We run a warehouse where goods stand on wheelless racks, and people now move them with pallet trucks. We want a low driverless robot that drives under a rack, lifts it and carries it away.

1. Volume: 200 robots a year.
2. Load: 1000 kg. Its centre may lie 100 mm off the robot's centre lengthways and 100 mm sideways, and 500 mm above the rack's underside.
3. Racks: the way in is 960 mm wide between the legs, and the flat underside is 560 mm above the floor. On its centre line are two sockets, 600 mm apart, for cones 65 mm across and 28 mm high.
4. Lift the rack's feet at least 80 mm clear of the floor. A full lift may take 12 s.
5. Travel at 1 m/s laden, and turn on the spot within a 1.9 m circle (robot alone).
6. Floors: concrete, washed wet, with dips and bumps of 10 mm under any one wheel.
7. Run 6 hours between charges at an average of 300 W.
8. Charging bays are 1700 mm long. Their 48 V contacts press on two flat faces, each at least 120 x 25 mm, centred 254 and 298 mm above the floor.
9. Mass up to 450 kg. Robots are delivered by crane, with slings.
10. One person must be able to change the battery. Nothing handled in this work may weigh over 25 kg.
11. A dead robot must be movable without power, even under a loaded rack.
12. Safety to ISO 3691-4, with people walking on all sides.
13. Cost: 14,000 euros to build, and no more than 10,000 euros for dedicated tooling.

# The design

**1. What the rack and the load ask for**

- The cones must pass under 560 mm. The table's top is at 508 mm and the cone tips at 536 mm, which leaves 24 mm.
- A 150 mm stroke raises the table to 658 mm, so the rack rises 98 mm.
- I estimate the robot at 350 kg, but size the running gear for 400 kg, so 1400 kg in all.
- Driving takes 2 % rolling resistance plus 0.28 m/s²: 1400 x (0.196 + 0.28) = 670 N, or 335 N a wheel.

**2. Turning on the spot: two drive wheels in the middle**

A steered wheel at one end, with fixed wheels 560 mm behind the centre, turns about the fixed axle. The far corner then sweeps a radius of √(1310² + 450²) = 1385 mm, a 2.8 m circle. Two wheels on the robot's middle line, steered by their speed difference, keep the circle to the body's own corners: 1.69 m.

**3. Keeping grip on a bad floor: three pivots, no springs**

On a rigid frame a 10 mm dip takes the load off a drive wheel. Springs that press each wheel with the 1.6 kN it has here when laden would take 3.2 of the empty robot's 3.4 kN, and the castors would carry almost nothing.

So the frame stands on three pivots. Each side has a rocker with a drive wheel 340 mm behind its pivot and a castor 210 mm ahead. A cross beam carries the two rear castors.

- Drive wheel, load central: 1400 x 9.81 x 0.119 = 1.6 kN, and a little more because the drive unit's own weight lies almost over it. On a dry floor, at a friction of 0.6, it grips with about 980 N.
- Load 100 mm back and 100 mm sideways: the lighter wheel keeps about 0.7 kN, and grips with 430 N against the 335 N needed.
- Load 100 mm forward and sideways: the worst castor carries about 4.3 kN, and 5.7 kN when the robot is dead and its drive wheels are lifted. A 500 kg castor (4.9 kN) would be 0.8 kN short, so all four are rated at 700 kg (6.9 kN).
- Rubber buffers end the swing at 2.5° each way, which is 15 mm at the drive wheel and 9 mm at the front castor. Behind each front buffer a steel stop catches the arm 0.4° later, when the rubber has given 1.6 mm.

The front pivots lie 340 mm ahead of the centre. With the load raised and 100 mm forward, the frame pitches at (1000 x 0.24 + 280 x 0.34) x 9.81 / (1000 x 1.07 + 280 x 0.17) ≈ 3 m/s². The motors can brake at 2 x 150 / 0.1 / 1400 = 2.1 m/s² at most.

**4. Drive units**

A 2.39 Nm, 3000 rpm servo and a 25:1 right-angle reducer give 2.39 x 25 x 0.9 = 54 Nm. On a 200 mm wheel that is 540 N and 1.25 m/s. The reducer's own output bearings carry the wheel, so no axle is made. The tread is polyurethane of 75 Shore A with two grooves, for wet floors. A welded hood over each wheel's opening shuts the tyre out of the electrical bay.

**5. A lift that stays level**

A scissor with 500 mm arms folded to 10° needs 10.6 / tan 10° = 60 kN to start. Four jacks with a motor each need four servos and can tilt the rack if one fails. The cost aim favours one 1 kW servo, which drives all four screw jacks through a 3:1 reducer, line shafts and bevel boxes.

- Load: (1000 + 85) x 9.81 = 10.6 kN.
- Force: one worm turn lifts 1 mm, so 3.18 x 3 x 2π / 0.001 x 0.23 = 13.8 kN.
- Speed: 2700 rpm gives 15 mm/s, or 10 s for the stroke.
- Worst jack, with the load off centre both ways: 9810 x (1 + 100/425 + 100/170) / 4 = 4.5 kN, and 0.2 kN of table, against a rating of 25 kN.

Four 30 mm posts in plain bronze bushes take the side force of braking. The jack heads and posts bear on milled seats. Their screws float in wide holes and are tightened last, with the lift down, so that nothing binds.

**6. A frame that is light and still flat under the jacks**

A 25 mm plate of 1480 x 880 mm would weigh 256 kg, and a casting needs a pattern that the tooling budget doesn't allow. I use a welded box: a 4 mm base plate, a 6 mm platform, 5 and 8 mm ribs between them and 3 mm walls. Plates locate by tabs in slots, so the jigs stay simple. Welding distorts the platform, so jacks, gearboxes and guides stand on 15 pads that are faced in one set-up afterwards.

**7. Seeing people, and fitting between the legs**

Two 275° scanners at opposite corners look out through a slot 74 mm high between skirt and platform. Every corner has a stop button. Four ball-bearing rollers stand 4.5 mm proud of the 900 mm body, so when the robot drives in straight, the rack's legs touch them and not the paint. The cones taper from 65 to 10 mm and so catch an error of 27 mm. That covers the 25 mm of side play.

**8. Power, cables and covers**

- A 48 V, 40 Ah pack holds 1920 Wh. It weighs 21 kg, has two handles and slides out behind the end hatch.
- Two copper bars of 130 x 30 mm meet the charging contacts. A contactor and a diode block keep them dead away from the charger.
- Cables lie in a tray along each side and on two cross trays above the line shafts. Motor leads have free runs for the rockers' swing.
- The covers are flat or bent sheet, screwed on. At 200 a year, laser and press brake need no dedicated dies.

**9. How the pieces are made**

- Frame, rockers, beam and lift frame: laser-cut plate and sawn tube in S235 and S355, welded, machined where units seat, then painted.
- Covers: 2 and 3 mm steel sheet, bent where they need it, and painted.
- Pins, cones and sleeves: turned.
- Line shafts and guide posts: cut from finished bar.
- Roller blocks: milled from stainless steel.
- Bought: motors, reducers, jacks, bevel boxes, wheels, castors, bushes, bellows and electrics.

**10. Order of assembly and service**

1. Weld the frame, face the pads and tap the threads.
2. Build both rockers and the castor beam on the bench. Raise them in from below and screw their pivot pins to the lugs.
3. Fit the drives and contactors, then the lift train. Level all the spindles before the keyed couplings are joined.
4. Fit guides, switches, trays and harness.
5. Fit skirts, end shells, scanners, rollers and stop buttons.
6. Fit desk, side panels, deck, battery, end hatch and lids.
7. Fit bellows, lift frame and table.

For service, a rocker drops out whole with its wheel, motor and castor. Two M10 screws, run down onto the rockers, lift the drive wheels of a dead robot off the floor.

**11. Check against the brief**

1. Volume: met. No process needs more than 200 a year to pay.
2. Load: met by calculation for lifting, 13.8 kN against about 11 kN with the guides' friction, and for steady travel, with every castor within its rating. Hard braking with the load forward and to one side briefly puts a little over 5 kN on one castor, within its 6.9 kN. The strength and fatigue of the arms and their welds are still to be worked out.
3. Racks: met. The robot is 909 mm wide over the rollers and 536 mm high over the cones, which stand 600 mm apart.
4. Lift: met, 98 mm in 10 s.
5. Speed: met, 1.25 m/s. Circle: met, 1.69 m. Starting a laden turn on the spot is to be tested. I estimate 450 Nm to swivel the castors, against 2 x 980 x 0.34 = 670 Nm of grip on a dry floor with a central load. With one that lies back and to one side, 2 x 430 x 0.34 = 290 Nm falls short, so it needs the rolling start of point 6. On a wet floor, at a friction of 0.3, the grip gives only about 330 Nm, so a laden turn fails there unless the treads grip better (point 6). It relies on hard, crowned castor treads, so flat ones must not be fitted.
6. Floor: the pivots follow 10 mm under one wheel with about 1° of their 2.5°. But from rest, a sharp 10 mm edge takes 2.6 x 28 / 35 = 2.1 kN at a castor, against 2.0 kN of dry grip. If the buyer's bumps are that steep, larger castors are needed. Protection from spray is to be tested; the platform's windows over the motors are open, and need guards if water comes through. Grip on a wet floor is missed: no measurement yet shows the friction of 0.5 that it takes. At the 0.3 of a hard, smooth tread a drive wheel has 490 N with a central load, but the lighter one only 210 N with an offset load, against the 335 N needed. So the drive wheels have soft, grooved treads, which must reach 0.5 on wet concrete: 0.5 x 700 = 350 N to drive, so near the 335 N that wet starts must be gentler, and 2 x 0.5 x 1600 x 0.34 = 540 Nm to turn with a central load. With the load back and to one side, the lighter wheel allows only 2 x 350 x 0.34 = 240 Nm of the 450 Nm, so the controller must start every laden turn rolling, within the 0.2 m that the 1.9 m circle leaves spare. That grip is to be measured, and the rolling start tested.
7. Running time: 1920 / 300 = 6.4 h by calculation, to be tested on an aged pack. At 80 % of its capacity that gives 5.1 h, a miss: 6 h takes 47 Ah, or about 24.7 kg in these cells, just within the 25 kg allowed. A pack of that capacity that fits the bay must be found, or the buyer asked about earlier replacement.
8. Charging bay: met, 1510 mm long over the bars and screw heads. The bars are centred 254 and 298 mm up.
9. Mass: estimated at 350 kg, to be weighed. Slings: met, four M16 threads for swivel lifting eyes of about 1 t, with at most 450 / 2 / cos 45° = 320 kg on each.
10. Battery: met, 21 kg, and under 3 kg each for hatch and lid.
11. Dead robot: its wheels are freed by the two lifting screws. They leave about 3.4 kN on each castor with a central load, and about 5.7 kN on one with the load 100 mm forward and sideways, within its 6.9 kN. The force to push it laden, about 1400 x 0.196 = 275 N once it rolls, is to be tested, and decides whether a tug is needed.
12. ISO 3691-4: to be tested, after performance levels and scanner fields are worked out. At a friction of 0.3, a central load brakes at only 2 x 490 / 1400 = 0.7 m/s².
13. Cost: not costed, so neither limit is shown; quotes are needed before release. The single lift motor, bought gear units and laser-cut parts without dies serve it.

Trade-offs:

- A load set down wholly on the table's front edge tips the frame above about 280 x 340 / 260 = 370 kg. Rubber alone would give way under it, so a 12 mm steel stop bridges each rocker's notch in the front cross rib and catches the arm at 2.9°. The frame then stands over the front castors: even with their wheels trailing, and a raised load leaning 1070 x sin 2.9° = 54 mm further out, the robot holds about 350 x 520 / 134 = 1360 kg there. With 1000 kg, each stop takes about 8 kN and each front castor 6.2 kN, within its 6.9 kN. Lying 100 mm to one side as well, it would put about 8 kN on one castor, so the controller must stop the lift at the rack's underside unless both load sensors see it.
- Sideways, the three pivots support the frame only 182 mm either side of the centre. Beyond that it leans onto the buffers, so cornering with a high load is to be tested. With a raised load 100 mm back and sideways it begins to lean at (1000 x 0.050 + 280 x 0.182) x 9.81 / (1000 x 1.07 + 280 x 0.17) = 0.89 m/s² to the side, and hard braking in reverse leaves only 0.89 - 2.1 x 293 / 903 = 0.21 m/s² of that. So while the table is up, the motion monitor caps speed times rate of turn at 0.15 m/s², which is 0.39 m/s on a curve of 1 m radius. A floor that falls 2 % takes another 0.2 m/s², so gentler braking, or stability on the buffers, must be worked out.
- With the table up, hard braking pushes each guide post's head with 1085 x 2.1 / 4 = 570 N. Treated as a free end, that puts 570 x 367 / 64 = 3.3 kN on the upper bush. A ball bush of this size is rated at only 1.57 kN, so the bushes are plain bronze: 3300 / (30 x 64) = 1.7 N/mm² is easy for them. At a friction of 0.2, on a floor that falls 2 %, they cost 0.02 x 10.6 x 0.2 x (367 + 303) / 64 = 0.4 kN of lifting force.

**12. Wet floors hold up the release**

The model that follows has the soft, grooved treads, but not yet a compound and groove pattern proven to reach 0.5 on wet concrete. Measuring must confirm these or find others before the robot is released. The speed cap is a setting in the motion monitor; the rolling starts have yet to be written into the controller.

design.py (build123d, millimetres) builds the pieces and their assembly, and ends with product, the parts list, where each made piece names the folder of its shop programs. Its other words: bodies: what moves as one, the first standing still; joins: how the copies of a body hold; joints: a tree, each at 0 in the pose drawn; stops: copies that meet at the end of a range; couples: gears, screws, belts and cables; rolls: how it runs on the floor; cables: drawn only; order: each copy with the way it comes from, and how far; show: about six seconds of the product at work; along: threaded on before the wire is fixed; slings: cloth or cord fast to two bodies; carries: the load of its use; yearly: how many are made in a year; spec: the ratings, loads, sizes and flows of such a product; drives: what moves each axis; tools: tool points with their payload; unit: two parts of one bought reducer or screw. Part 1 of 5:

FILE: design.py
import math
import re
from functools import cache

from build123d import *

# A lifting under-ride carrier: x runs toward the charging end, y to the left, z up from the floor under the table's centre.

# ---- Body
END, SIDE, CORNER_R = 750, 450, 80
SHEET, BEND_R, SEAM, RELIEF = 2, 2, 1, 2
SKIRT_LOW, SKIRT_TOP = 30, 115
PLATFORM, SILL_TOP, LEDGE, DECK_TOP, DECK_T = 195, 208, 295, 380, 3
WALL_TOP = DECK_TOP - DECK_T
FACET, DECK_SET_BACK = 120, 3
TOP_FLANGE, PANEL_FLANGE, FOOT_FLANGE, FOOT_SCREW_IN = 18, 30, 34, 24
PANEL_X, SIDE_LID_Y, HATCH_Y, HATCH_LID_X = 430, 320, 245, 672
PANEL_SCREW_Z, LUG_SCREW_Z = 229, 255
PULL, PULL_X, PULL_Z, LID_PULL_X = (120, 16), 250, 292, 717
CUP_T, CUP_DEEP = 1, 14
SCAN_COVER_IN, SCAN_COVER_TOP, SCAN_SCREW_IN = 175, 268, 163
WHEEL_HATCH_X, WHEEL_HATCH_PULL, WHEEL_HATCH_PULL_Z, WHEEL_HATCH_SCREW = 105, (98, 16), 71, (97, 57)
LIGHT_IN, LIGHT_LOW, LIGHT_TOP, LIGHT_STUD_IN, LIGHT_STUD_Z = 130, 80, 100, 136, 67
DIFFUSER_IN, DIFFUSER_T, DIFFUSER_LOW, DIFFUSER_TOP = 145, 3, 60, 106
SKIRT_FLANGE_IN, SKIRT_LIP, SKIRT_FOOT = 150, 22, 30
SKIRT_FIXINGS = [(150, 434), (560, 434), (734, 200)]
SKIRT_TOP_FIXINGS = [(150, 437), (590, 437), (737, 200)]
SHELL_FIXINGS = [(455, SIDE - FOOT_SCREW_IN), (558, SIDE - FOOT_SCREW_IN), (END - FOOT_SCREW_IN, 190)]
SILL_FIXINGS = [-350, 0, 350]
DECK_EAR, DECK_PILLAR = (605, 415), (520, 325)
DECK_RAIL_LEDGE, DECK_RAIL_PLAY = 12, 2  # a tube under each side of the deck stands out so far under the side lid
HOIST_X, HOIST_Z, HOIST_POST_Y, HOIST_POST = 513, 355, 405, (60, 15)
ROLLER_WINDOW, ROLLER_WINDOW_Z = (62, 52), 268
ROLLER_BLOCK, ROLLER_BLOCK_Z, ROLLER_SCREWS, ROLLER_SCREW_UP, ROLLER_OUT, ROLLER_SINK = (60, 44, 33), 243, 30, 10, 26, (14, 9)
STOP_Z, STOP_PLATE, STOP_SCREWS = 336, (80, 64), (64, 48)
CHARGE_Z, INSULATOR, CHARGE_BAR, CHARGE_PITCH, CHARGE_STUDS, CHARGE_POCKET = 276, (212, 108, 6), (130, 30, 4), 44, 80, 3
CHARGE_PLAY, CHARGE_FIXINGS = 0.6, [(x, y) for x in (-87, 87) for y in (-6, 30)]
ANTENNA, ANTENNA_SCREWS, LID_PLUG = (622, -97), 32, (712, -157)
DESK_TOP_X, DESK_NOTCH_X, DESK_SCREW = 618, 612, (603, 150)  # the desk falls away behind the deck's notch
SCREEN, SCREEN_SCREWS, DESK_BUTTON, SPEAKER, SPEAKER_SCREWS = (120, 92), (136, 104), (195, -35), (-120, 250), 44
RELEASE_KEY, INLET, INLET_D, INLET_SCREWS = 130, (-130, 30), 28, 32  # brake release and socket for a hand charger

# ---- Frame
BASE_LOW, BASE_T, PLATFORM_T, PLATFORM_IN, RIB_T, POST_T = SKIRT_LOW + SHEET, 4, 6, 10, 5, 10
BASE_TOP = BASE_LOW + BASE_T
RIB_H = PLATFORM - PLATFORM_T - BASE_TOP
WAIST_X, WAIST_Y, WAIST_CUT, WAIST_T = 675, 375, 75, 3
LONG_RIB_Y, CROSS_RIB_X, RIB_RIM, WELD_GAP = 107, 455, 30, 0.5
LONG_RIB_WINDOWS = [(-358, -234), (-210, -86), (-62, 62), (86, 186), (210, 310)]
PAD_T, JACK_PAD, LIFT_PAD = 8, (24, 105), 82  # under jacks, gearboxes and guides; all are faced to one plane in one set-up after welding
LIFT_BASE = PLATFORM + PAD_T
JACK_SUPPORT, JACK_SUPPORT_H, GUSSET, GUSSET_T, PILLAR_W = (378, 230), 60, (80, 90), 6, 20
POST_X, HATCH_POST_Y, SIDE_LID_SCREW_Y, DECK_SCREW_Y, HATCH_LID_SCREW_X = 422, 232, 338, 308, 721
TRAY_Y, TRAY_W, TRAY_Z, TRAY_T, TRAY_EDGE = 270, 56, 305, 1.5, 10
CROSS_TRAY_X, CROSS_TRAY_SCREW_Y, TIE_SLOT, TIE_PITCH, TIE_HOLE = 170, 285, (8, 4), (120, 30), 8  # cables that change sides between the jacks lie on the cross trays, over the line shafts
HATCH_POST_DEEP, LEAD_WAY, EDGING_T, EDGING_LIP, EDGING_END, EDGING_GRIP = 88, (66, 44, 162, 12), 1.5, 6, 4, 0.2  # the battery's leads pass an opening in each hatch post: its depth, foot, top and radius
WHEEL_WINDOW, ARCH_H, ARCH_GAP = (160, 60), 32, 0.6
LIGHT_LEAD, LIGHT_LEAD_Z, LEAD_HOLE, GLAND_HOLE = (645, 255), 90, 20, 12.3

# ---- Running gear
# The frame stands on three pivots: a rocker on each side, with a drive wheel and a castor, and a beam with the other two castors.
# So no wheel lifts on an uneven floor, and the grip grows with the load: with 1000 kg, 1.75 kN on each drive wheel and 2.5 to 2.7 kN on each castor.
# The rockers' pivots lie ahead of the front cone. With 1000 kg raised, its centre 500 above the table and 100 forward, the frame pitches at 3.0 m/s2; the drives brake at 2.15 at most.
CASTOR, CASTOR_H, CASTOR_D, CASTOR_TRAIL, CASTOR_BOLTS, CASTOR_PLATE, CASTOR_HOLE = (550, 280), 125, 90, 30, (92, 92), 8, 170
CASTOR_TRACK, CASTOR_W, CASTOR_TREAD, CASTOR_CROWN = 44, 30, 10, 4  # hard, crowned treads swivel lightly enough for the drive wheels to turn the laden robot on the spot
SHELF, SHELF_T, SHELF_NOTCH = (116, 122), 10, 20
SHELF_TAIL, SHELF_TAIL_R, SHELF_WAY = (40, 35), 15, 46  # the shelf's forked tail, and its way through base plate and cross rib
PIVOT_X, PIVOT_Z, SWING = 340, 85, 2.5
CARRIER_Y, CARRIER_T, CARRIER_R, ARM_EYE, ARM_LOW, ARM_KNEE, ARM_ROOM = 285, 15, 65, (35, 42), 100, 28, 8
ARM_NECK, ARM_NECK_R = 12, 20
ROCKER_Y = CARRIER_Y + CARRIER_T / 2
ARM_OFFSET = ROCKER_Y - CASTOR[1]
CASTOR_BEAM_X = -CASTOR[0] - ARM_OFFSET
BOSS_D, BOSS_SHOULDER, BOSS_L = 50, 54, 94
BUSH_BORE, BUSH_D, BUSH_L, BUSH_FLANGE, BUSH_WALL = 30, 34, 26, 42, 2
PIN_D, PIN_L, PIN_FLATS, PIN_FLAT_L, END_PLAY, THRUST_T = 29.96, 155, 20, 21.5, 0.1, 2.5
CLIP_T, CLIP_GROOVE, CLIP_ROOT = 1.5, 1.6, 28.6  # DIN 471
THRUST_Z = BOSS_L / 2 + BUSH_WALL + END_PLAY
CLIP_Z = THRUST_Z + THRUST_T
LUG_T, LUG_W, LUG_LOW, PIVOT_RIB_T, PIVOT_RIB_LOW = 20, 56, 80, 8, 133
PIVOT_HALF = WAIST_Y - WAIST_T - ROCKER_Y
LUG_SPAN = 2 * PIVOT_HALF - LUG_T
BUFFER_D, BUFFER_H, BUFFER_EDGE, BUFFER_STUD, WHEEL_BUFFER, CASTOR_BUFFER, BEAM_BUFFER = 30, 20, 2, 20, 420, 210, 245  # the last three from their pivots
SWING_STOP = (12, 80, 23)  # bridges a rocker's notch in the front cross rib, and catches the arm 0.4 degrees after its rubber buffer
TOWING_X, TOWING_HEAD = 480, 260  # run down onto the rockers by a spanner through the panel posts, these screws lift the drive wheels of a dead robot clear of the floor

# ---- Drive units
WHEEL_Y, WHEEL_D, WHEEL_W, TREAD, WEB_T = 340, 200, 50, 8, 10
TREAD_GROOVE, TREAD_GROOVE_Z = (4, 4), 10  # width and depth of the two grooves, and how far they lie from the tread's middle
AXLE_Z = WHEEL_D / 2
WHEEL_RATIO, REDUCER_PILOT, REDUCER_PCD, REDUCER_FACE, REDUCER_AXIS, REDUCER_MOTOR = 25, 90, 108, 30, 63, 80
HUB_PILOT, HUB_PILOT_L, HUB_PCD = 32, 4, 50  # the wheel slides off its pilot and drops out through the base plate
MOTOR_FRAME, MOTOR_PILOT, MOTOR_PCD, MOTOR_SHAFT, MOTOR_FLANGE = 80, 70, 90, 19, 8  # standard 80 mm servo flange
WHEEL_MOTOR_L, LIFT_MOTOR_L, MOTOR_SHAFT_L, ROTOR_D, ROTOR_L, INPUT_D, INPUT_SCREW = 175, 195, 35, 42, 70, 32, 22
MOTOR_PORTS = {"power": (0, 52, -85), "brake": (0, 52, -115), "encoder": (0, 52, -145)}

# ---- Lift
TABLE_X, TABLE_Y, TABLE_TOP, TABLE_T, TABLE_CORNER_R, TABLE_CHAMFER = 600, 260, 508, 8, 2, 0.5
TABLE_LOW = TABLE_TOP - TABLE_T
CONE_X, CONE_D, CONE_H, CONE_TIP, CONE_PILOT, CONE_KEY_HOLES, CONE_KEY_FLOOR = 300, 65, 28, 10, 25, 44, 5
TABLE_ROW, TABLE_ROW_Y, TABLE_BORE, TABLE_BORE_DEEP = (340, 380, 420), 133, 20, 5
TABLE_TAPS = [(380, 65), (380, 93), (380, -65), (380, -93), (458, -73), (458, -100)]
LOAD_SENSOR, SPARE_SENSOR, SENSOR_SCREWS = (518, 158), (222, 203), (28, 20)
STRIP_H, STRIP_Z, STRIP_SCREWS, END_STRIP_SCREWS = 32, 484, (-450, -150, 150, 450), (-150, 150)
FOLDS, FOLD_DEEP, CLOTH, BELLOWS_FRAME_T = 8, 28, 1, 1.5
OPENING_X, OPENING_Y, RIM_SCREW_OUT, RIM_SCREWS, END_RIM_SCREWS = 550, 214, 7, (-500, -170, 170, 500), (-120, 120)
# The mechanism inside the bellows
STROKE, OVERRUN = 150, 3
TUBE_W, TUBE_H, TUBE_WALL, YOKE_T, YOKE_X, YOKE_BAR, YOKE_GAP = 40, 30, 2, 12, (266, 470), 24, 108
BEAM_Y, BEAM_T, BEAM_H, BEAM_END, BEAM_END_H = 125, 6, 70, 450, 40
FRAME_X, FRAME_Y = TABLE_X - SHEET - CLOTH, TABLE_Y - SHEET - CLOTH
YOKE_LOW = TABLE_LOW - YOKE_T
# Posts and jack heads bear on seats milled after welding. Their screws float in wide holes, and are tightened last, from above, with the lift down
SEAT_DEEP, POST_SEAT, HEAD_SEAT, FLOAT_HOLE, FLOAT_SINK, FLOAT_SINK_DEEP = 1, 36, 84, {8: 10, 10: 12}, {8: 17, 10: 20}, 6
YOKE_SEAT = YOKE_LOW + SEAT_DEEP
JACK, JACK_H, WORM_OFFSET, JACK_LEAD, JACK_RATIO, JACK_HEAD_PCD, JACK_SLIDE_IN = (425, 170), 82, 45, 6, 6, 60, 26
SPINDLE_D, SPINDLE_TAIL, JACK_WHEEL_D, WORM_D, TAIL_HOLE = 30, 160, 62, 27, 44
JACK_FEET = [(x, y) for x in (-38, 68) for y in (-40.5, 40.5)]
SHAFT_D, SHAFT_Z, CROSS_X = 16, LIFT_BASE + JACK_H / 2, JACK[0] + WORM_OFFSET
BOX, BOX_BOLTS, STUB, SHAFT_GAP, LIFT_RATIO, LIFT_MOTOR_Y = JACK_H, 62, 77, 4, 3, 76
LINE_SHAFT_L = CROSS_X - 2 * (STUB + SHAFT_GAP)
KEY_W, KEY_L, KEY_IN, KEY_DEEP = 5, 20, 13, 3  # DIN 6885 A
COUPLING_D, COUPLING_L, SET_SCREWS = 40, 50, [(-14, 0), (14, 0)]
GUIDE, GUIDE_D, GUIDE_FLANGE, GUIDE_FLANGE_T, SLEEVE_PILOT = (300, 170), 30, 80, 10, 46
SLEEVE_D, SLEEVE_BORE, SLEEVE_TOP, SLEEVE_SEAT, GUIDE_BUSH_D, GUIDE_BUSH_L = 56, 40, 375, 240, 45, 64
CIRCLIP_T, CIRCLIP_GROOVE, CIRCLIP_ROOT = 1.75, 1.85, 47.5  # DIN 472
GUIDE_LOW, DISC_D, DISC_T, DISC_HOLE = LIFT_BASE - STROKE - OVERRUN, 56, 8, 60
STOP_TUBE_D, STOP_TUBE_WALL, STOP_TUBE_L = 54, 3, YOKE_LOW - SLEEVE_TOP - OVERRUN
FLAG, FLAG_T, FLAG_LOW, SWITCH_X, SWITCH_Z, SWITCH_BRACKET_Y, SWITCH_SET = (-280, -118), 4, 215, -236, 225, -134, 4
SWITCH, SWITCH_SINK = (40, 26, 12), 3.5

# ---- Electrics
EAR_T, PLATE_T = 3, 6
BATTERY, BATTERY_X, RAIL_Y, RAIL_H, BATTERY_SCREW_X = (180, 430, 150), 622, 150, 16, 726
SKID, BATTERY_PULL = (20, 4), 100  # drawn out so far, the pack's skids meet a step in the rails, and it must be lifted to come free
BATTERY_GUIDE, BATTERY_GUIDE_T, BATTERY_FLARE, BATTERY_PLAY = (130, 35), 5, (25, 4), 2
HANDLE_Y, HANDLE_Z, HANDLE_OUT, HANDLE_D = (25, 125), 124, 27, 10
PLUG_X, PLUG_Y, PLUG_Z, PLUG_PITCH = 102, 160, 124, 28  # the pack's plugs lie just behind the end hatch, and pull off toward the openings in the hatch posts
NOSE_D, NOSE_L, PLUG_D, PLUG_L, PLUG_BEAD, PLUG_BEAD_Z = 14, 16, 18, 55, 0.4, 3
BATTERY_PORTS = {name: (PLUG_X, side * PLUG_Y, PLUG_Z - k * PLUG_PITCH) for side, column in ((-1, ("minus", "plus", "data")), (1, ("return", "charge", "key"))) for k, name in enumerate(column)}
SCANNER_IN, SCANNER_W, SCANNER_H, SCANNER_DROP, SCANNER_SCREWS = 65, 80, 55, 58, (90, 30)
SCANNER_PORTS = {"safety": (-28, -12, 61), "network": (-28, 12, 61)}
SCANNER_FEET = [(-62, -35), (-62, 35)]
CAMERA_TOP, CAMERA_FEET, CAMERA_SCREWS = 110, 170, 44
POWER_TRAY, POWER_TRAY_AT, POWER_TRAY_SCREWS = (270, 136), (230, -340), (252, 120)
CONTROL_TRAY, CONTROL_TRAY_X, CONTROL_TRAY_SCREWS = (197, 440), -614, (176, 424)
BOARD, BOARD_T, BOARD_AT, BOARD_SCREWS, STANDOFF_H = (100, 160), 1.6, (-570, 122), (88, 148), 10
BOARD_PLUGS = {name: (x, 17 * k - 59.5) for x, first, column in (
    (40, 2, ("load", "light 1", "light 2", "controller")),
    (-40, 0, ("network", "key", "start", "light 3", "light 4", "safety", "supply"))) for k, name in enumerate(column, first)}
# Cased units: length, width and height of the case, the distance between the two screws in its ears, and its sockets
UNITS = {
    "drive": ((116, 90, 38), 128, {"supply": (-40, 30), "motor": (40, 30), "encoder": (40, -25), "bus in": (-40, -25), "bus out": (0, -25), "r1": (-12, 30), "r2": (12, 30),
                                   "safety": (-40, 2)}),
    "contactor": ((46, 44, 58), 62, {"in": (-13, 0), "out": (13, 0), "coil": (0, -14)}),
    "fuse": ((76, 34, 26), 90, {"in": (27, 0), "out": (-27, 0)}),
    "logic fuse": ((40, 24, 24), 52, {"in": (12, 0), "out": (-12, 0)}),
    "diode": ((70, 50, 36), 82, {"dock": (22, 13), "hand": (-22, 13), "out": (22, -13), "minus": (0, -13), "return": (-22, -13)}),
    "isolator": ((66, 64, 46), 80, {"in": (24, 22), "out": (-24, 22), "logic": (0, 22)}),
    "bus": ((104, 50, 30), 118, {"plus": (-40, -13), "minus": (-40, 13), "lift": (-12, 0), "left": (14, 0), "right": (40, 0), "logic": (-12, 16)}),
    "resistor": ((65, 48, 26), 79, {"a": (-20, 0), "b": (20, 0)}),
    "converter": ((106, 86, 36), 120, {"plus": (40, -30), "minus": (40, 0), "out": (-10, -25), "brakes": (-35, -25)}),
    "controller": ((150, 110, 50), 164, {"supply": (60, -35), "network": (30, 35), "can": (0, -35), "battery": (-30, -35), "audio": (-60, 35)}),
    "network": ((118, 44, 36), 132, {name: (14 * k - 49, -10) for k, name in enumerate(("scanner 2", "antenna", "camera", "scanner 1", "controller", "screen", "supply", "safety"))}),
    "safety": ((150, 44, 44), 164, {name: (18 * k - 63, y) for y, row in (
        (-10, ("lift low", "coil 1", "coil 2", "link", "supply", "scanner 1", "coil 3", "release")),
        (10, ("lift high", "network", "stop 2", "stop 3", "scanner 2", "stop 1", "stop 4"))) for k, name in enumerate(row)}),
    "monitor": ((130, 44, 44), 144, {name: (20 * k - 50, y) for y, row in (
        (-10, ("right out", "right drive", "link", "supply", "lift drive", "lift brake")),
        (10, ("right in", "right brake", "left in", "left brake", "left out", "left drive"))) for k, name in enumerate(row)}),
}
SOCKET, SOCKET_H, LUG_REACH, LUG_AXIS = 11, 6, 26.5, 2.8
SCANNER_BACK, CAMERA_PLUG, SENSOR_H, ANTENNA_W, BEZEL_T, SCREEN_DEEP, SPEAKER_DEEP, LED_W, LED_T, STUD_L, LIGHT_STUD_L = 4, 12, 18, 46, 4, 32, 28, 12, 2, 20, 12
BUTTON_DEEP, BUTTON_TRAVEL, STOP_RISE, STOP_DISC_D, STOP_DISC_T = 47, 5, 38, 60, 1
INLET_DEEP = 30

# ---- Tabs
# Each plate of the frame stands on tabs in slots of base plate or platform, and is tacked there: its thickness, the tabs' length, and where they lie along it
TAB_H, TAB_LEAD, TAB_PLAY = 3, 1, 0.2
TABS = {
    "Long rib": (RIB_T, 30, (-400, 0, 400)), "Cross rib": (RIB_T, 30, (-335, -75, 75, 335)), "Waist wall": (WAIST_T, 30, (0,)),
    "Pivot rib": (PIVOT_RIB_T, 30, (-60, 60)), "Beam rib": (PIVOT_RIB_T, 10, (-93, 93)),
    "Hoist post": (HOIST_POST[1], 30, (0,)), "Hoist gusset": (GUSSET_T, 30, (-40,)), "Panel post": (POST_T, 60, (-90,)), "Hatch post": (POST_T, 30, (-60,)),
    "Cover lug": (POST_T, 10, (-44,)), "Skirt lug": (POST_T, 12, (-20,)), "Deck pillar": (POST_T, 10, (0,)),
    "Battery rail": (POST_T, 30, (-60, 60)), "Battery guide": (BATTERY_GUIDE_T, 20, (-35, 35)), "Wheel arch": (SHEET, 55, (0,)),
}
WALL_TAB_X = 240

# ---- Metric screws: pitch, clearance hole, socket cap head, key
PITCH = {3: 0.5, 4: 0.7, 5: 0.8, 6: 1, 8: 1.25, 10: 1.5, 16: 2}
CLEAR = {3: 3.4, 4: 4.5, 5: 5.5, 6: 6.6, 8: 9, 10: 11}
CAP_HEAD = {3: 5.5, 4: 7, 5: 8.5, 6: 10, 8: 13, 10: 16}
BUTTON_HEAD = {4: 7.6, 5: 9.5, 8: 14, 10: 17.5}
HEX_KEY = {3: 2.5, 4: 3, 5: 4, 6: 5, 8: 6, 10: 8}
SINK = 2.24  # ISO 10642 head, in diameters
CLINCH_HOLE, CLINCH_BODY = {3: 4.2, 4: 5.4}, {3: (6.3, 1.5), 4: (7.9, 2)}
RIVET_NUT_HOLE, WELD_NUT_H = 6, 30  # M4 blind rivet nut, M10 round weld nut

CUT = Mode.SUBTRACT
UP, DOWN = (0, 0, 1), (0, 0, -1)
HALVES = [Location(), Location((0, 0, 0), (0, 0, 180))]  # much of the robot is the same after half a turn
CORNERS = [Location((sx * (END - CORNER_R), sy * (SIDE - CORNER_R), 0), (0, 0, turn)) for sx, sy, turn in ((1, 1, 0), (1, -1, -90), (-1, -1, 180), (-1, 1, 90))]


# ---- Places and features
def at(x, y, z, turn=0):
    return Location((x, y, z), (0, 0, turn))


def under(x, y, z):
    return Location((x, y, z), (180, 0, 0))


def upright(x, y, z, heading):
    """For a plate that stands on its edge: its x along the heading, its y up."""
    return at(x, y, z, heading) * Rotation(90, 0, 0)


def facing(x, y, z, heading):
    """For what sits on a wall: its z along the heading, its y up."""
    return upright(x, y, z, heading + 90)


def both(*places):
    return [half * place for half in HALVES for place in places]


def on(places, inner):
    return [place * p for place in places for p in inner]


def pair(x, y):
    return [(x, y), (x, -y)]


def four(x, y):
    return [(x, y), (x, -y), (-x, -y), (-x, y)]


def grid(dx, dy):
    return four(dx / 2, dy / 2)


def ring(pcd, count, start=0):
    return [(pcd / 2 * math.cos(a), pcd / 2 * math.sin(a)) for k in range(count) for a in [math.radians(start + 360 * k / count)]]


def level(points, z):
    return [at(x, y, z) for x, y in points]


def xyz(point):
    return [round(v, 3) for v in (point.position if isinstance(point, Location) else point)]


def plan(places):
    return [(p.position.X, p.position.Y) for p in places]


def sides(x, z, y=SIDE):
    """Four places on the long walls, facing out."""
    return both(facing(x, y, z, 90), facing(x, -y, z, -90))


def section(points, t=SHEET, r=BEND_R):
    """The section of a bent sheet whose middle runs through the points."""
    with BuildSketch() as sketch:
        with BuildLine():
            FilletPolyline(points, radius=r + t / 2)
        trace(line_width=t)
    return sketch.sketch


def window(x0, x1, y0, y1, r=0, mode=CUT):
    with Locations(((x0 + x1) / 2, (y0 + y1) / 2)):
        RectangleRounded(abs(x1 - x0), abs(y1 - y0), r, mode=mode) if r else Rectangle(abs(x1 - x0), abs(y1 - y0), mode=mode)


def pierce(points, d):
    with Locations(*points):
        Circle(d / 2, mode=CUT)


def outline(*points, mode=Mode.ADD):
    """A polygon, whichever way round its corners are given."""
    area = sum(a[0] * b[1] - a[1] * b[0] for a, b in zip(points, points[1:] + points[:1]))
    Polygon(*(points if area > 0 else points[::-1]), align=None, mode=mode)


def tabs(name, top=None):
    """Adds a plate's tabs to its sketch: under its foot, and over its top edge if that is given."""
    t, length, spots = TABS[name]
    for u in spots:
        for v, way in [(0, -1)] + ([(top, 1)] if top else []):
            half = [(length / 2, v), (length / 2, v + way * (TAB_H - TAB_LEAD)), (length / 2 - TAB_LEAD, v + way * TAB_H)]
            outline(*[(u + x, y) for x, y in half], *[(u - x, y) for x, y in half[::-1]])


def slots(name, places=None):
    """Cuts the slots for the tabs of a plate's copies."""
    t, length, spots = TABS[name]
    for place in on(places or PLACES[name], [Pos(u, 0) for u in spots]):
        along = place.x_axis.direction
        with Locations(place.position.project_to_plane(Plane.XY)):
            Rectangle(length + TAB_PLAY, t + TAB_PLAY, rotation=math.degrees(math.atan2(along.Y, along.X)), mode=CUT)


def block(x0, x1, y0, y1, z0, z1, mode=Mode.ADD):
    with Locations(((x0 + x1) / 2, (y0 + y1) / 2, (z0 + z1) / 2)):
        Box(abs(x1 - x0), abs(y1 - y0), abs(z1 - z0), mode=mode)


def barrel(d, a, b, mode=Mode.ADD):
    """A cylinder from a to b: two points, or two heights on the z axis."""
    a, b = (Vector(p) if isinstance(p, tuple) else Vector(0, 0, p) for p in (a, b))
    with Locations(Plane((a + b) / 2, z_dir=b - a)):
        Cylinder(d / 2, (b - a).length, mode=mode)


def holes(places, d, depth):
    with Locations(*places):
        Cylinder(d / 2, depth, align=(Align.CENTER, Align.CENTER, Align.MAX), mode=CUT)


def countersunk(places, d, depth):
    holes(places, CLEAR[d], depth)
    with Locations(*places):
        Cone(CLEAR[d] / 2, SINK * d / 2, (SINK * d - CLEAR[d]) / 2, align=(Align.CENTER, Align.CENTER, Align.MAX), mode=CUT)


def tapped(places, d, depth):
    """Blind threads: the core hole runs three pitches deeper and ends in the drill's point."""
    core, floor = d - PITCH[d], depth + 3 * PITCH[d]
    holes(places, d, depth)
    holes(places, core, floor)
    with Locations(*[p * Pos(0, 0, -floor) for p in places]):
        Cone(0, core / 2, core / 2 / math.tan(math.radians(59)), align=(Align.CENTER, Align.CENTER, Align.MAX), mode=CUT)


def turned(*points):
    """Revolves a half section of (radius, height) points about z."""
    with BuildSketch(Plane.XZ) as half:
        outline(*points)
    revolve(half.sketch, Axis.Z)


def flange(side, lo, hi, z, width, way):
    """Folds a wall's edge inward between lo and hi, with a relief at each end. side: 1 or -1 for a long wall, 0 for the end wall; way: 1 at the foot, -1 at the top."""
    face, sign = (SIDE, side) if side else (END, 1)
    leg, middle = z + way * (BEND_R + SHEET + 1), z + way * SHEET / 2
    across, along = (sign * (face - 2 * SHEET), sign * (face + SHEET)), (lo - RELIEF, hi + RELIEF)
    block(*(along + across if side else across + along), z, leg, CUT)
    bent = section([(sign * (face - SHEET / 2), leg), (sign * (face - SHEET / 2), middle), (sign * (face - width), middle)])
    extrude(Plane.YZ.offset(lo) * bent if side else Plane.XZ.offset(-lo) * bent, amount=hi - lo, dir=(1, 0, 0) if side else (0, 1, 0))


def wrap(start):
    """A wall round one end of the robot, in plan."""
    x, y = END - SHEET / 2, SIDE - SHEET / 2
    return section([(start, y), (x, y), (x, -y), (start, -y)], r=CORNER_R - SHEET)


def corner_band(inset, t, reach):
    """A band round a corner, in plan about the corner's centre: inset from the outer face, reaching so far from the corner along both walls."""
    r, tail = CORNER_R - inset - t / 2, CORNER_R - reach
    return section([(tail, r), (r, r), (r, tail)], t, r - t / 2)


def corner_screws(reach, z, inset=0):
    return [facing(CORNER_R - reach, CORNER_R - inset, z, 90), facing(CORNER_R - inset, CORNER_R - reach, z, 0)]


def waist_plan(grow):
    x, y, cut = WAIST_X + grow, WAIST_Y + grow, WAIST_CUT + grow * (2 - math.sqrt(2))
    return [(x - cut, y), (x, y - cut), (x, cut - y), (x - cut, -y), (cut - x, -y), (-x, cut - y), (-x, y - cut), (cut - x, y)]


def ears(kind):
    return [(-UNITS[kind][1] / 2, 0), (UNITS[kind][1] / 2, 0)]


# ---- Where the sub-assemblies stand
REDUCERS = [Location(Plane((0, s * CARRIER_Y, AXLE_Z), (-1, 0, 0), (0, s, 0))) for s in (1, -1)]
MOTOR_SEAT = Location(Plane((REDUCER_MOTOR, 0, -REDUCER_AXIS), (0, 0, 1), (-1, 0, 0)))
PIVOTS = [facing(PIVOT_X, s * ROCKER_Y, PIVOT_Z, 90) for s in (1, -1)] + [facing(CASTOR_BEAM_X, 0, PIVOT_Z, 0)]
BUFFERS = [(PIVOT_X + x, s * ROCKER_Y) for s in (1, -1) for x in (-WHEEL_BUFFER, CASTOR_BUFFER)] + pair(CASTOR_BEAM_X, BEAM_BUFFER)
TOWING = pair(TOWING_X, ROCKER_Y)
WALL_TABS = [upright(WALL_TAB_X, s * (WAIST_Y - WAIST_T / 2), 0, 0) for s in (1, -1)] + [upright(WAIST_X - WAIST_T / 2, 0, 0, 90)]
LIFT_MOTOR_AT = upright(0, LIFT_MOTOR_Y, SHAFT_Z, 0)
JACKS = both(*level(pair(*JACK), LIFT_BASE))
BEVEL_BOXES = both(at(CROSS_X, 0, SHAFT_Z))
# The second box is bolted on upside down, so that both crown gears lie toward +y and all four jacks rise together
CROSS_SHAFTS = [at(*box.position, 90) for box in BEVEL_BOXES]
COUPLINGS = both(*[at(x, 0, SHAFT_Z) for x in (STUB + SHAFT_GAP / 2, CROSS_X - STUB - SHAFT_GAP / 2)],
                 *[at(CROSS_X, s * (STUB + SHAFT_GAP / 2), SHAFT_Z, 90) for s in (1, -1)])
ROLLERS = both(at(HOIST_X, HOIST_POST_Y, ROLLER_BLOCK_Z), at(HOIST_X, -HOIST_POST_Y, ROLLER_BLOCK_Z, 180))
ROLLER_BOLTS = [facing(s * ROLLER_SCREWS / 2, ROLLER_BLOCK[1], ROLLER_SCREW_UP, 90) for s in (-1, 1)]
ROLLER_PIN_D, ROLLER_PIN_PLAY = 12, 0.04
ROLLER_SET_SCREW = facing(0, 0, ROLLER_BLOCK[2] - 12, -90)
FACETS = on(CORNERS, [facing(CORNER_R - FACET / 2, CORNER_R - FACET / 2, STOP_Z, 45)])
SCANNERS = both(at(END - SCANNER_IN, SIDE - SCANNER_IN, PLATFORM, 45))
SCANNER_BOLTS = [facing(-SCANNER_W / 2, y, SHEET + SCANNER_H / 2 + z, 0) for y, z in grid(*SCANNER_SCREWS)]
GLAND_HOLES = [facing(WAIST_X, y, LIGHT_LEAD_Z - BASE_TOP, 0) for x, y in pair(*LIGHT_LEAD)]
PANEL_LOW = SILL_TOP + SEAM
CHARGER_AT = facing(END, 0, CHARGE_Z, 0)
CHARGE_BARS = [(0, CHARGE_PITCH / 2), (0, -CHARGE_PITCH / 2)]
DESK_KNEE, DESK_BROW = Vector(SHEET / 2 - END, 0, LEDGE), Vector(-DESK_TOP_X, 0, WALL_TOP - SHEET / 2)
DESK_RISE = (DESK_BROW - DESK_KNEE).normalized()
DESK_FACE = Location(Plane((DESK_KNEE + DESK_BROW) / 2, (0, -1, 0), (-DESK_RISE.Z, 0, DESK_RISE.X))) * Pos(0, 0, SHEET / 2)
DESK_BUTTONS = [DESK_FACE * Pos(u, DESK_BUTTON[1]) for u in (DESK_BUTTON[0], RELEASE_KEY, -DESK_BUTTON[0])]
INLET_AT = DESK_FACE * Pos(*INLET)
DESK_FIXINGS = on([DESK_FACE], level(grid(*SCREEN_SCREWS), 0)) + on([INLET_AT], level(grid(INLET_SCREWS, INLET_SCREWS), 0))
SPEAKER_AT = facing(SHEET - END, *SPEAKER, 0)
TABLE_SCREWS = [p for x in TABLE_ROW for p in four(x, TABLE_ROW_Y)]
STRIP_FIXINGS = both(*[facing(x, TABLE_Y, STRIP_Z, 90) for x in STRIP_SCREWS], *[facing(TABLE_X, y, STRIP_Z, 0) for y in END_STRIP_SCREWS])
BELLOWS_SCREWS = plan(both(*level([(x, OPENING_Y + RIM_SCREW_OUT) for x in RIM_SCREWS] + [(OPENING_X + RIM_SCREW_OUT, y) for y in END_RIM_SCREWS], 0)))
DESK_TOP_SCREWS = pair(-DESK_SCREW[0], DESK_SCREW[1])
DECK_SCREWS = four(*DECK_EAR) + four(*DECK_PILLAR) + four(POST_X, DECK_SCREW_Y) + DESK_TOP_SCREWS
SWITCHES = [facing(SWITCH_X, SWITCH_BRACKET_Y, SWITCH_Z + z, 90) for z in (0, STROKE)]
SWITCH_SCREWS = pair(-10, 8)
SWITCH_FEET = [(SWITCH_X + x, SWITCH_BRACKET_Y - 22) for x in (-9, 9)]
BATTERY_AT = at(BATTERY_X, 0, PLATFORM + RAIL_H)
BATTERY_SOCKETS = {name: facing(x, y, z, math.copysign(90, y)) for name, (x, y, z) in BATTERY_PORTS.items()}
TRAY_TOP = PLATFORM + PLATE_T
# Each cased unit: its kind, where it stands, and the piece it is screwed to. What wears lies behind the side panels, and the battery's two fuses lie beside it
MOUNTED = {
    "left drive": ("drive", at(-335, 360, PLATFORM, 180), "platform"),
    "right drive": ("drive", at(-335, -360, PLATFORM, 180), "platform"),
    "lift drive": ("drive", at(165, 360, PLATFORM, 180), "platform"),
    "left resistor": ("resistor", at(-165, 305, PLATFORM), "platform"),
    "right resistor": ("resistor", at(-165, -305, PLATFORM), "platform"),
    "lift resistor": ("resistor", at(200, 265, PLATFORM), "platform"),
    "monitor": ("monitor", at(-175, -385, PLATFORM), "platform"),
    "contactor 1": ("contactor", at(225, -310, TRAY_TOP, 180), "power tray"),
    "contactor 2": ("contactor", at(140, -310, TRAY_TOP, 180), "power tray"),
    "charge contactor": ("contactor", at(270, 365, PLATFORM, 90), "platform"),
    "diode": ("diode", at(325, 360, PLATFORM, 90), "platform"),
    "charge fuse": ("fuse", at(585, 295, PLATFORM, 90), "platform"),
    "fuse": ("fuse", at(670, -292, PLATFORM), "platform"),
    "isolator": ("isolator", at(295, -372, TRAY_TOP), "power tray"),
    "logic fuse": ("logic fuse", at(310, -305, TRAY_TOP), "power tray"),
    "bus": ("bus", at(170, -378, TRAY_TOP), "power tray"),
    "converter": ("converter", at(-605, 318, PLATFORM), "platform"),
    "controller": ("controller", at(-578, -110, TRAY_TOP, 90), "control tray"),
    "network": ("network", at(-668, -130, TRAY_TOP, 90), "control tray"),
    "safety": ("safety", at(-668, 130, TRAY_TOP, 90), "control tray"),
}


def unit_screws(*carriers):
    return [place * p for kind, place, carrier in MOUNTED.values() if carrier in carriers for p in level(ears(kind), EAR_T)]


def units(kind):
    return [place for k, place, carrier in MOUNTED.values() if k == kind]


POWER_TRAY_BOLTS = on([at(*POWER_TRAY_AT, 0)], level(grid(*POWER_TRAY_SCREWS), TRAY_TOP))
CONTROL_TRAY_BOLTS = on([at(CONTROL_TRAY_X, 0, 0)], level(grid(*CONTROL_TRAY_SCREWS), TRAY_TOP))
BOARD_POSTS = on([at(*BOARD_AT, 0)], level(grid(*BOARD_SCREWS), TRAY_TOP))
LIFT_PADS = four(*GUIDE) + plan([Location(), *BEVEL_BOXES])
SHELL_SCREWS = both(*level([p for q in SHELL_FIXINGS for p in pair(*q)], PLATFORM + SHEET))
SILL_SCREWS = both(*level([(x, SIDE - FOOT_SCREW_IN) for x in SILL_FIXINGS], PLATFORM + SHEET))
SKIRT_SCREWS = both(*[under(*p, SKIRT_LOW) for q in SKIRT_FIXINGS for p in pair(*q)])
SKIRT_TOP_SCREWS = [p for q in SKIRT_TOP_FIXINGS for p in pair(*q)]


# ---- Frame: a welded box of base plate, waist wall, ribs and platform, whose threads are cut after welding
RIBS = ("Long rib", "Cross rib", "Pivot rib", "Beam rib")
UPRIGHTS = ("Hoist post", "Hoist gusset", "Panel post", "Hatch post", "Cover lug", "Deck pillar", "Battery rail", "Battery guide")


def tail_slots():
    with Locations(*four(JACK[0], JACK[1] + JACK_SLIDE_IN / 2)):
        SlotCenterToCenter(JACK_SLIDE_IN, TAIL_HOLE, 90, mode=CUT)


@cache
def make_base_plate():
    arm, way, boss = CARRIER_T / 2 + ARM_ROOM, SHELF_WAY / 2, BOSS_SHOULDER / 2 + 3
    with BuildPart() as plate:
        with BuildSketch():
            outline(*waist_plan(8))
            reach = 5  # the ears end this far inside the skirt
            for sx, sy in four(1, 1):
                window(sx * (WHEEL_HATCH_SCREW[0] - 14), sx * (SKIRT_FIXINGS[0][0] + 18), sy * (WAIST_Y - 10), sy * (SIDE - reach), 5, Mode.ADD)
                window(sx * (SKIRT_FIXINGS[1][0] - 20), sx * (SKIRT_FIXINGS[1][0] + 20), sy * (WAIST_Y - 10), sy * (SIDE - reach), 5, Mode.ADD)
                window(sx * (WAIST_X - 10), sx * (END - reach), sy * (SKIRT_FIXINGS[2][1] - 20), sy * (SKIRT_FIXINGS[2][1] + 20), 5, Mode.ADD)
            for s in (1, -1):  # each rocker drops out whole, with its motor, wheel and castor
                window(-REDUCER_MOTOR - WHEEL_MOTOR_L - 10, PIVOT_X + boss, s * 172, s * (ROCKER_Y + arm), 6)
                window(-108, 108, s * (ROCKER_Y - arm), s * (WAIST_Y - 4), 6)
                window(PIVOT_X - boss, PIVOT_X + boss, s * (ROCKER_Y - arm), s * (WAIST_Y - 4), 6)
                window(PIVOT_X, CASTOR[0], s * (ROCKER_Y - way), s * (ROCKER_Y + way))
            window(CASTOR_BEAM_X - way, CASTOR_BEAM_X + way, -CASTOR[1], CASTOR[1])
            window(CASTOR_BEAM_X - PIVOT_HALF, CASTOR_BEAM_X + PIVOT_HALF, -boss, boss, 6)
            pierce(four(*CASTOR), CASTOR_HOLE)
            tail_slots()
            pierce([(0, 0)], 70)  # the camera looks through here
            for name in (*RIBS, "Skirt lug"):
                slots(name)
            slots("Waist wall", both(*WALL_TABS))
            pierce(plan(SKIRT_SCREWS) + [(s * CAMERA_FEET / 2, 0) for s in (1, -1)], 4)
        extrude(amount=BASE_T)
    return plate.part


@cache
def make_platform():
    with BuildPart() as plate:
        with BuildSketch():
            RectangleRounded(2 * (END - PLATFORM_IN), 2 * (SIDE - PLATFORM_IN), CORNER_R - PLATFORM_IN)
            for s in (1, -1):
                with Locations((0, s * WHEEL_Y)):  # the top of the drive wheel, under its arch
                    RectangleRounded(*WHEEL_WINDOW, 2, mode=CUT)
                window(-205, 130, s * 125, s * 262, 20)
                window(-245, -150, s * 192, s * 262, 20)  # the motor's leads
                window(100, 235, s * 125, s * 228, 20)
                window(-690, -540, s * 30, s * 195, 20)  # under the control tray
            for x0, x1 in ((-385, -75), (75, PIVOT_X - 20)):
                window(x0, x1, -92, 92, 20)
            window(540, 660, -130, 130, 20)
            tail_slots()
            with Locations(*[p * Pos(50, 0, -PLATFORM) for p in SCANNERS]):
                SlotCenterToCenter(100, SCANNER_W - 4, mode=CUT)
            for name in RIBS + UPRIGHTS:
                slots(name)
            pierce(four(*GUIDE), DISC_HOLE)
            pierce(four(*LIGHT_LEAD), LEAD_HOLE)
            pierce(TOWING, CLEAR[10])
            pierce(plan(on(JACKS, level(JACK_FEET, 0))), CLEAR[10])  # under the pads' threads
            pierce(plan(on(level(LIFT_PADS, 0), level(grid(BOX_BOLTS, BOX_BOLTS), 0))), CLEAR[8])
            pierce(BUFFERS, 8)
            pierce(plan(SHELL_SCREWS + SILL_SCREWS + POWER_TRAY_BOLTS + CONTROL_TRAY_BOLTS + on(SCANNERS, level(SCANNER_FEET, 0))), 5)
            pierce(plan(unit_screws("platform")) + SWITCH_FEET, 4)
        extrude(amount=PLATFORM_T)
    return plate.part


@cache
def make_wheel_arch():
    """A hood that shuts the tyre out of the electrical bay. Its ends reach into the platform's window, and its corners are welded shut."""
    x, y, top = (WHEEL_WINDOW[0] - TAB_PLAY - SHEET) / 2, WHEEL_WINDOW[1] / 2 + 1 + SHEET / 2, ARCH_H - SHEET / 2
    bend = BEND_R + SHEET / 2
    with BuildPart() as arch:
        extrude(Plane.YZ * section([(-y, 0), (-y, top), (y, top), (y, 0)]), amount=x - bend - ARCH_GAP, both=True)
        extrude(Plane.XZ * section([(-x, 0), (-x, top), (x, top), (x, 0)]), amount=y - bend - ARCH_GAP, both=True)
        for s in (1, -1):  # below the bends each wall widens to close the corners
            block(-x - SHEET / 2, x + SHEET / 2, s * (y - SHEET / 2), s * (y + SHEET / 2), 0, top - bend - 1)
            block(s * (x - SHEET / 2), s * (x + SHEET / 2), ARCH_GAP + SHEET / 2 - y, y - SHEET / 2 - ARCH_GAP, 0, top - bend - 1)
        with BuildSketch(Plane.YZ.offset(x), Plane.YZ.offset(-x)):
            tabs("Wheel arch")
        extrude(amount=SHEET / 2, both=True)
    return arch.part


@cache
def make_jack_pad():
    with BuildPart() as pad:
        with BuildSketch():
            RectangleRounded(*JACK_PAD, 4)
            pierce([(0, y) for x, y in JACK_FEET[:2]], 8)
        extrude(amount=PAD_T)
    return pad.part


@cache
def make_lift_pad():
    with BuildPart() as pad:
        with BuildSketch():
            RectangleRounded(LIFT_PAD, LIFT_PAD, 4)
            Circle(DISC_HOLE / 2, mode=CUT)
            pierce(grid(BOX_BOLTS, BOX_BOLTS), 6)
        extrude(amount=PAD_T)
    return pad.part


@cache
def make_waist_wall():
    middle = waist_plan(-WAIST_T / 2)[:4]
    with BuildPart() as wall:
        extrude(section([(0, middle[0][1]), *middle, (0, middle[3][1])], WAIST_T, WAIST_T), amount=RIB_H, dir=UP)
        with BuildSketch(*WALL_TABS):
            tabs("Waist wall")
        extrude(amount=WAIST_T / 2, both=True)
        block(-1, 85, -SIDE, SIDE, 0, 70, CUT)  # the wheel's screws are reached through here
        holes(GLAND_HOLES, GLAND_HOLE, WAIST_T)
    return wall.part


@cache
def make_long_rib():
    slot = (PIVOT_RIB_T + TAB_PLAY) / 2
    with BuildPart() as rib:
        with BuildSketch():
            window(-CROSS_RIB_X, CROSS_RIB_X, 0, RIB_H, mode=Mode.ADD)
            tabs("Long rib", RIB_H)
            for x0, x1 in LONG_RIB_WINDOWS:
                window(x0, x1, RIB_RIM, RIB_H - RIB_RIM, RIB_RIM)
            window(PIVOT_X - slot, PIVOT_X + slot, RIB_H / 2 - TAB_PLAY, RIB_H)  # halved into the pivot rib
        extrude(amount=RIB_T / 2, both=True)
    return rib.part


@cache
def make_cross_rib():
    half, arm = WAIST_Y - WAIST_T, SHELF_WAY / 2
    with BuildPart() as rib:
        with BuildSketch():
            window(-half, half, 0, RIB_H, mode=Mode.ADD)
            tabs("Cross rib", RIB_H)
            for s in (1, -1):  # the rockers swing in these notches
                window(s * (ROCKER_Y - arm), s * (ROCKER_Y + arm), -RIB_H, RIB_H - BUFFER_H + 1, ARM_ROOM)
        extrude(amount=RIB_T / 2, both=True)
    return rib.part


@cache
def make_pivot_rib():
    """Crosses the frame over both rockers' pivots; the inner lugs stand against its shoulders."""
    half, shoulder, arch, slot = WAIST_Y - WAIST_T, ROCKER_Y - PIVOT_HALF, PIVOT_RIB_LOW - BASE_TOP, RIB_T / 2 + WELD_GAP
    side = [(shoulder - 45, 0), (shoulder, LUG_LOW - BASE_TOP), (shoulder, arch), (half, arch), (half, RIB_H)]
    with BuildPart() as rib:
        with BuildSketch():
            outline(*side, *[(-y, z) for y, z in side[::-1]])
            tabs("Pivot rib", RIB_H)
            window(RIB_RIM - LONG_RIB_Y, LONG_RIB_Y - RIB_RIM, RIB_RIM, RIB_H - RIB_RIM, RIB_RIM)
            for s in (1, -1):
                window(s * LONG_RIB_Y - slot, s * LONG_RIB_Y + slot, 0, RIB_H / 2)
        extrude(amount=PIVOT_RIB_T / 2, both=True)
    return rib.part


@cache
def make_beam_rib():
    """An arch over the castor beam's pivot, from the waist wall to the cross rib."""
    with BuildPart() as rib:
        with BuildSketch():
            window(WAIST_T - WAIST_X - CASTOR_BEAM_X, -CROSS_RIB_X - RIB_T - CASTOR_BEAM_X, 0, RIB_H, mode=Mode.ADD)
            tabs("Beam rib", RIB_H)
            window(-PIVOT_HALF, PIVOT_HALF, 0, PIVOT_RIB_LOW - BASE_TOP)
        extrude(amount=PIVOT_RIB_T / 2, both=True)
    return rib.part


@cache
def make_pivot_lug():
    """Straddles its rib. The pin's flat bears up into the notch, so its screw carries no weight."""
    low, top, seat, jaw, slot = LUG_LOW - PIVOT_Z, PLATFORM - PLATFORM_T - PIVOT_Z, PIN_FLATS / 2, (BUSH_BORE + TAB_PLAY) / 2, (PIVOT_RIB_T + TAB_PLAY) / 2
    side = [(jaw, seat), (jaw, low + TAB_LEAD), (jaw + TAB_LEAD, low), (LUG_W / 2, low), (LUG_W / 2, top), (slot, top), (slot, PIVOT_RIB_LOW - PIVOT_Z)]
    with BuildPart() as lug:
        with BuildSketch():
            outline(*side, *[(-x, z) for x, z in side[::-1]])
        extrude(amount=LUG_T / 2, both=True)
        tapped([edge_tap(0, seat, (0, -1, 0))], 10, 18)
    return lug.part


@cache
def make_jack_support():
    """An angle that closes a box with the two ribs under a jack."""
    x, y = JACK_SUPPORT[0] - JACK[0], JACK_SUPPORT[1] - JACK[1]
    with BuildPart() as support:
        extrude(section([(x, LONG_RIB_Y + RIB_T / 2 - JACK[1]), (x, y), (CROSS_RIB_X - JACK[0], y)], RIB_T, RIB_T), amount=JACK_SUPPORT_H / 2, both=True)
    return support.part


@cache
def make_swing_stop():
    with BuildPart() as stop:
        Box(*SWING_STOP)
    return stop.part


@cache
def make_hoist_post():
    with BuildPart() as post:
        with BuildSketch():
            window(-HOIST_POST[0] / 2, HOIST_POST[0] / 2, 0, WALL_TOP - PLATFORM, mode=Mode.ADD)
            tabs("Hoist post")
            pierce([(0, HOIST_Z - PLATFORM)], 20)
            pierce([(s * ROLLER_SCREWS / 2, ROLLER_BLOCK_Z + ROLLER_SCREW_UP - PLATFORM) for s in (1, -1)], 8)
        extrude(amount=HOIST_POST[1] / 2, both=True)
    return post.part


@cache
def make_hoist_gusset():
    reach, high = GUSSET
    with BuildPart() as gusset:
        with BuildSketch():
            outline((0, 0), (0, high), (-10, high), (-reach, 10), (-reach, 0))
            tabs("Hoist gusset")
        extrude(amount=GUSSET_T / 2, both=True)
    return gusset.part


@cache
def make_hoist_boss():
    top = SIDE - SHEET - 0.5 - HOIST_POST_Y
    with BuildPart() as boss:
        turned((0, -12), (9.4, -12), (9.9, -11.5), (9.9, 0), (15, 0), (15, top - 0.5), (14.5, top), (0, top))
        tapped([at(0, 0, top)], 16, 28)  # for an M16 lifting eye
    return boss.part


def edge_tap(u, v, way):
    """A place on the edge of a post or lug."""
    return Location(Plane((u, v, 0), z_dir=way))


POST_NOTCH = FOOT_FLANGE  # the covers' foot flanges pass under the posts


def post_front(lip=TOP_FLANGE):
    """The outer edge that all posts share, from the foot up to the deck; u runs outward to 0 at the wall."""
    sill, top = PANEL_LOW + BEND_R + SHEET + 1 - PLATFORM, WALL_TOP - PLATFORM
    return [(-POST_NOTCH, 0), (-POST_NOTCH, sill), (0, sill), (0, top - 5), (-3, top - SHEET), (-lip, top - SHEET), (-lip, top)]


@cache
def make_panel_post():
    wall, top, step = SIDE - SHEET, WALL_TOP - PLATFORM, TRAY_Z - PLATFORM
    back, riser = TRAY_Y - 20 - wall, TRAY_Y + TRAY_W / 2 + 2 - wall
    with BuildPart() as post:
        with BuildSketch():
            outline(*post_front(PANEL_FLANGE), (riser, top), (riser, step), (back, step), (back, step - 20), (riser, step - 40), (riser, 0))
            tabs("Panel post")
            window(riser + 16, -20, 30, top - 20, 12)
        extrude(amount=POST_T / 2, both=True)
        tapped([edge_tap(0, PANEL_SCREW_Z - PLATFORM, (1, 0, 0))], 5, 12)
        tapped([edge_tap(y - wall, top, (0, 1, 0)) for y in (SIDE_LID_SCREW_Y, DECK_SCREW_Y)] + [edge_tap(TRAY_Y - wall, step, (0, 1, 0))], 4, 10)
    return post.part


def lead_way(grow=0, mode=CUT):
    """The opening in a hatch post, which runs out at its front edge."""
    deep, low, high, r = LEAD_WAY
    window(-deep - grow, deep, low - grow, high + grow, r + grow, mode)

@cache
def make_hatch_post():
    wall, top, back = END - SHEET, WALL_TOP - PLATFORM, -HATCH_POST_DEEP
    with BuildPart() as post:
        with BuildSketch():
            outline(*post_front(), (back, top), (back, 0))
            tabs("Hatch post")
            lead_way()
        extrude(amount=POST_T / 2, both=True)
        tapped([edge_tap(0, PANEL_SCREW_Z - PLATFORM, (1, 0, 0))], 5, 12)
        tapped([edge_tap(HATCH_LID_SCREW_X - wall, top, (0, 1, 0))], 4, 10)
    return post.part


@cache
def make_cover_lug():
    screw = LUG_SCREW_Z - PLATFORM
    with BuildPart() as lug:
        with BuildSketch():
            outline(*post_front()[:3], (0, screw + 9), (-24, screw + 9), (-54, 26), (-54, 0))
            tabs("Cover lug")
        extrude(amount=POST_T / 2, both=True)
        tapped([edge_tap(0, screw, (1, 0, 0))], 5, 12)
    return lug.part


@cache
def make_skirt_lug():
    screw = WHEEL_HATCH_SCREW[1] - BASE_TOP
    with BuildPart() as lug:
        with BuildSketch():
            outline((0, 0), (0, screw + 10), (-22, screw + 10), (-36, 10), (-36, 0))
            tabs("Skirt lug")
        extrude(amount=POST_T / 2, both=True)
        tapped([edge_tap(0, screw, (1, 0, 0))], 5, 12)
    return lug.part


@cache
def make_deck_pillar():
    top = WALL_TOP - PLATFORM
    with BuildPart() as pillar:
        with BuildSketch():
            window(-PILLAR_W / 2, PILLAR_W / 2, 0, top, mode=Mode.ADD)
            tabs("Deck pillar")
        extrude(amount=POST_T / 2, both=True)
        tapped([edge_tap(0, top, (0, 1, 0))], 4, 10)
    return pillar.part


@cache
def make_battery_rail():
    rear, front, notch = -BATTERY[0] / 2 - 8, BATTERY_SCREW_X + 10 - BATTERY_X, END - SHEET - POST_NOTCH - BATTERY_X
    step, track = SKID[0] + BATTERY_PULL - BATTERY[0] / 2, RAIL_H - SKID[1]
    hook = RAIL_H + EAR_T + 0.5  # the pack's rear lip slides under this
    with BuildPart() as rail:
        with BuildSketch():
            outline((rear - 8, 0), (notch, 0), (notch, 6), (front, 6), (front, RAIL_H), (step, RAIL_H), (step, track), (rear, track),
                    (rear, hook), (rear + 7, hook), (rear + 7, hook + 8), (rear - 8, hook + 8))
            tabs("Battery rail")
        extrude(amount=POST_T / 2, both=True)
        holes([edge_tap(BATTERY_SCREW_X - BATTERY_X, RAIL_H, (0, 1, 0))], 5, RAIL_H)
    return rail.part


@cache
def make_battery_guide():
    """A cheek beside the pack, flared at its ends."""
    (length, high), (flare, out), t = BATTERY_GUIDE, BATTERY_FLARE, BATTERY_GUIDE_T
    with BuildPart() as guide:
        bent = section([(-length / 2 - flare, out), (-length / 2, 0), (length / 2, 0), (length / 2 + flare, out)], t, t)
        extrude(Plane.XZ * bent, amount=high, dir=(0, 1, 0))
        with BuildSketch():
            tabs("Battery guide")
        extrude(amount=t / 2, both=True)
    return guide.part


# ---- Rockers, castor beam and their pivots
def land(reach):
    """How high above its pivot an arm's edge lies, to meet the buffer at that reach at the end of its swing."""
    swing, rim = math.radians(SWING), reach + BUFFER_D / 2 - BUFFER_EDGE
    return round((PLATFORM - PLATFORM_T - BUFFER_H - PIVOT_Z - rim * math.tan(swing)) * math.cos(swing), 1)


def arm_neck(reach):
    """Where an arm's lower edge, which is in tension, blends into its tongue."""
    return reach - SHELF[0] / 2 - ARM_NECK, CASTOR_H + 1 - PIVOT_Z


def castor_arm(reach, buffer):
    """An arm from its pivot to a castor, upper edge first. It lies on the castor's shelf, with a tongue in the shelf's notch."""
    (eye, r), top, low, edge = ARM_EYE, land(buffer), ARM_LOW - PIVOT_Z, reach - SHELF[0] / 2
    seat, (neck, tongue) = CASTOR_H + SHELF_T - PIVOT_Z, arm_neck(reach)
    return [(eye, r), (110, top), (buffer + 20, top), (reach + 40, seat + 6), (reach + 40, seat),
            (edge + SHELF_NOTCH, seat), (edge + SHELF_NOTCH, tongue), (neck, tongue), (edge - ARM_KNEE, low), (eye, -r)]


AXLE = (-PIVOT_X, AXLE_Z - PIVOT_Z)


@cache
def make_carrier_plate():
    """The rocker: the wheel's reducer on its long arm, a castor on its short one."""
    (eye, r), top, tail = ARM_EYE, land(WHEEL_BUFFER), -WHEEL_BUFFER - 20
    with BuildPart() as plate:
        with BuildSketch():
            outline(*castor_arm(CASTOR[0] - PIVOT_X, CASTOR_BUFFER), (-eye, -r), (AXLE[0], AXLE[1] - CARRIER_R + 5), (tail, top - 15), (tail, top), (AXLE[0] + 30, top), (-eye, r))
            fillet(vertices().sort_by_distance(arm_neck(CASTOR[0] - PIVOT_X))[0], ARM_NECK_R)
            Circle((BOSS_D + TAB_PLAY) / 2, mode=CUT)
            with Locations(AXLE):
                Circle(CARRIER_R)
                Circle(REDUCER_PILOT / 2, mode=CUT)
                pierce(ring(REDUCER_PCD, 8), CLEAR[6])
        extrude(amount=CARRIER_T / 2, both=True)
    return plate.part


@cache
def make_castor_beam():
    arm, (neck, tongue) = castor_arm(CASTOR[1], BEAM_BUFFER), arm_neck(CASTOR[1])
    with BuildPart() as beam:
        with BuildSketch():
            outline(*arm, *[(-y, z) for y, z in arm[::-1]])
            fillet([vertices().sort_by_distance((s * neck, tongue))[0] for s in (1, -1)], ARM_NECK_R)
            Circle((BOSS_D + TAB_PLAY) / 2, mode=CUT)
        extrude(amount=CARRIER_T / 2, both=True)
    return beam.part


@cache
def make_castor_shelf():
    """Its forked tail reaches past the arm's neck, so that the weld ends where the arm is deep.
    7 mm fillets run along the arm and round the tail; the seam under the tongue is ground flush for the castor."""
    notch, edge, (tail, width) = (CARRIER_T + TAB_PLAY) / 2, -SHELF[0] / 2, SHELF_TAIL
    flanks = [ARM_OFFSET + s * width / 2 for s in (-1, 1)]
    with BuildPart() as shelf:
        with BuildSketch():
            RectangleRounded(*SHELF, 12)
            window(edge - tail, edge, *flanks, mode=Mode.ADD)
            fillet([vertices().sort_by_distance((edge, y))[0] for y in flanks], SHELF_TAIL_R)
            window(-SHELF[0], SHELF_NOTCH + TAB_PLAY - SHELF[0] / 2, ARM_OFFSET - notch, ARM_OFFSET + notch)
            pierce(grid(*CASTOR_BOLTS), 10)
        extrude(amount=SHELF_T / 2, both=True)
    return shelf.part
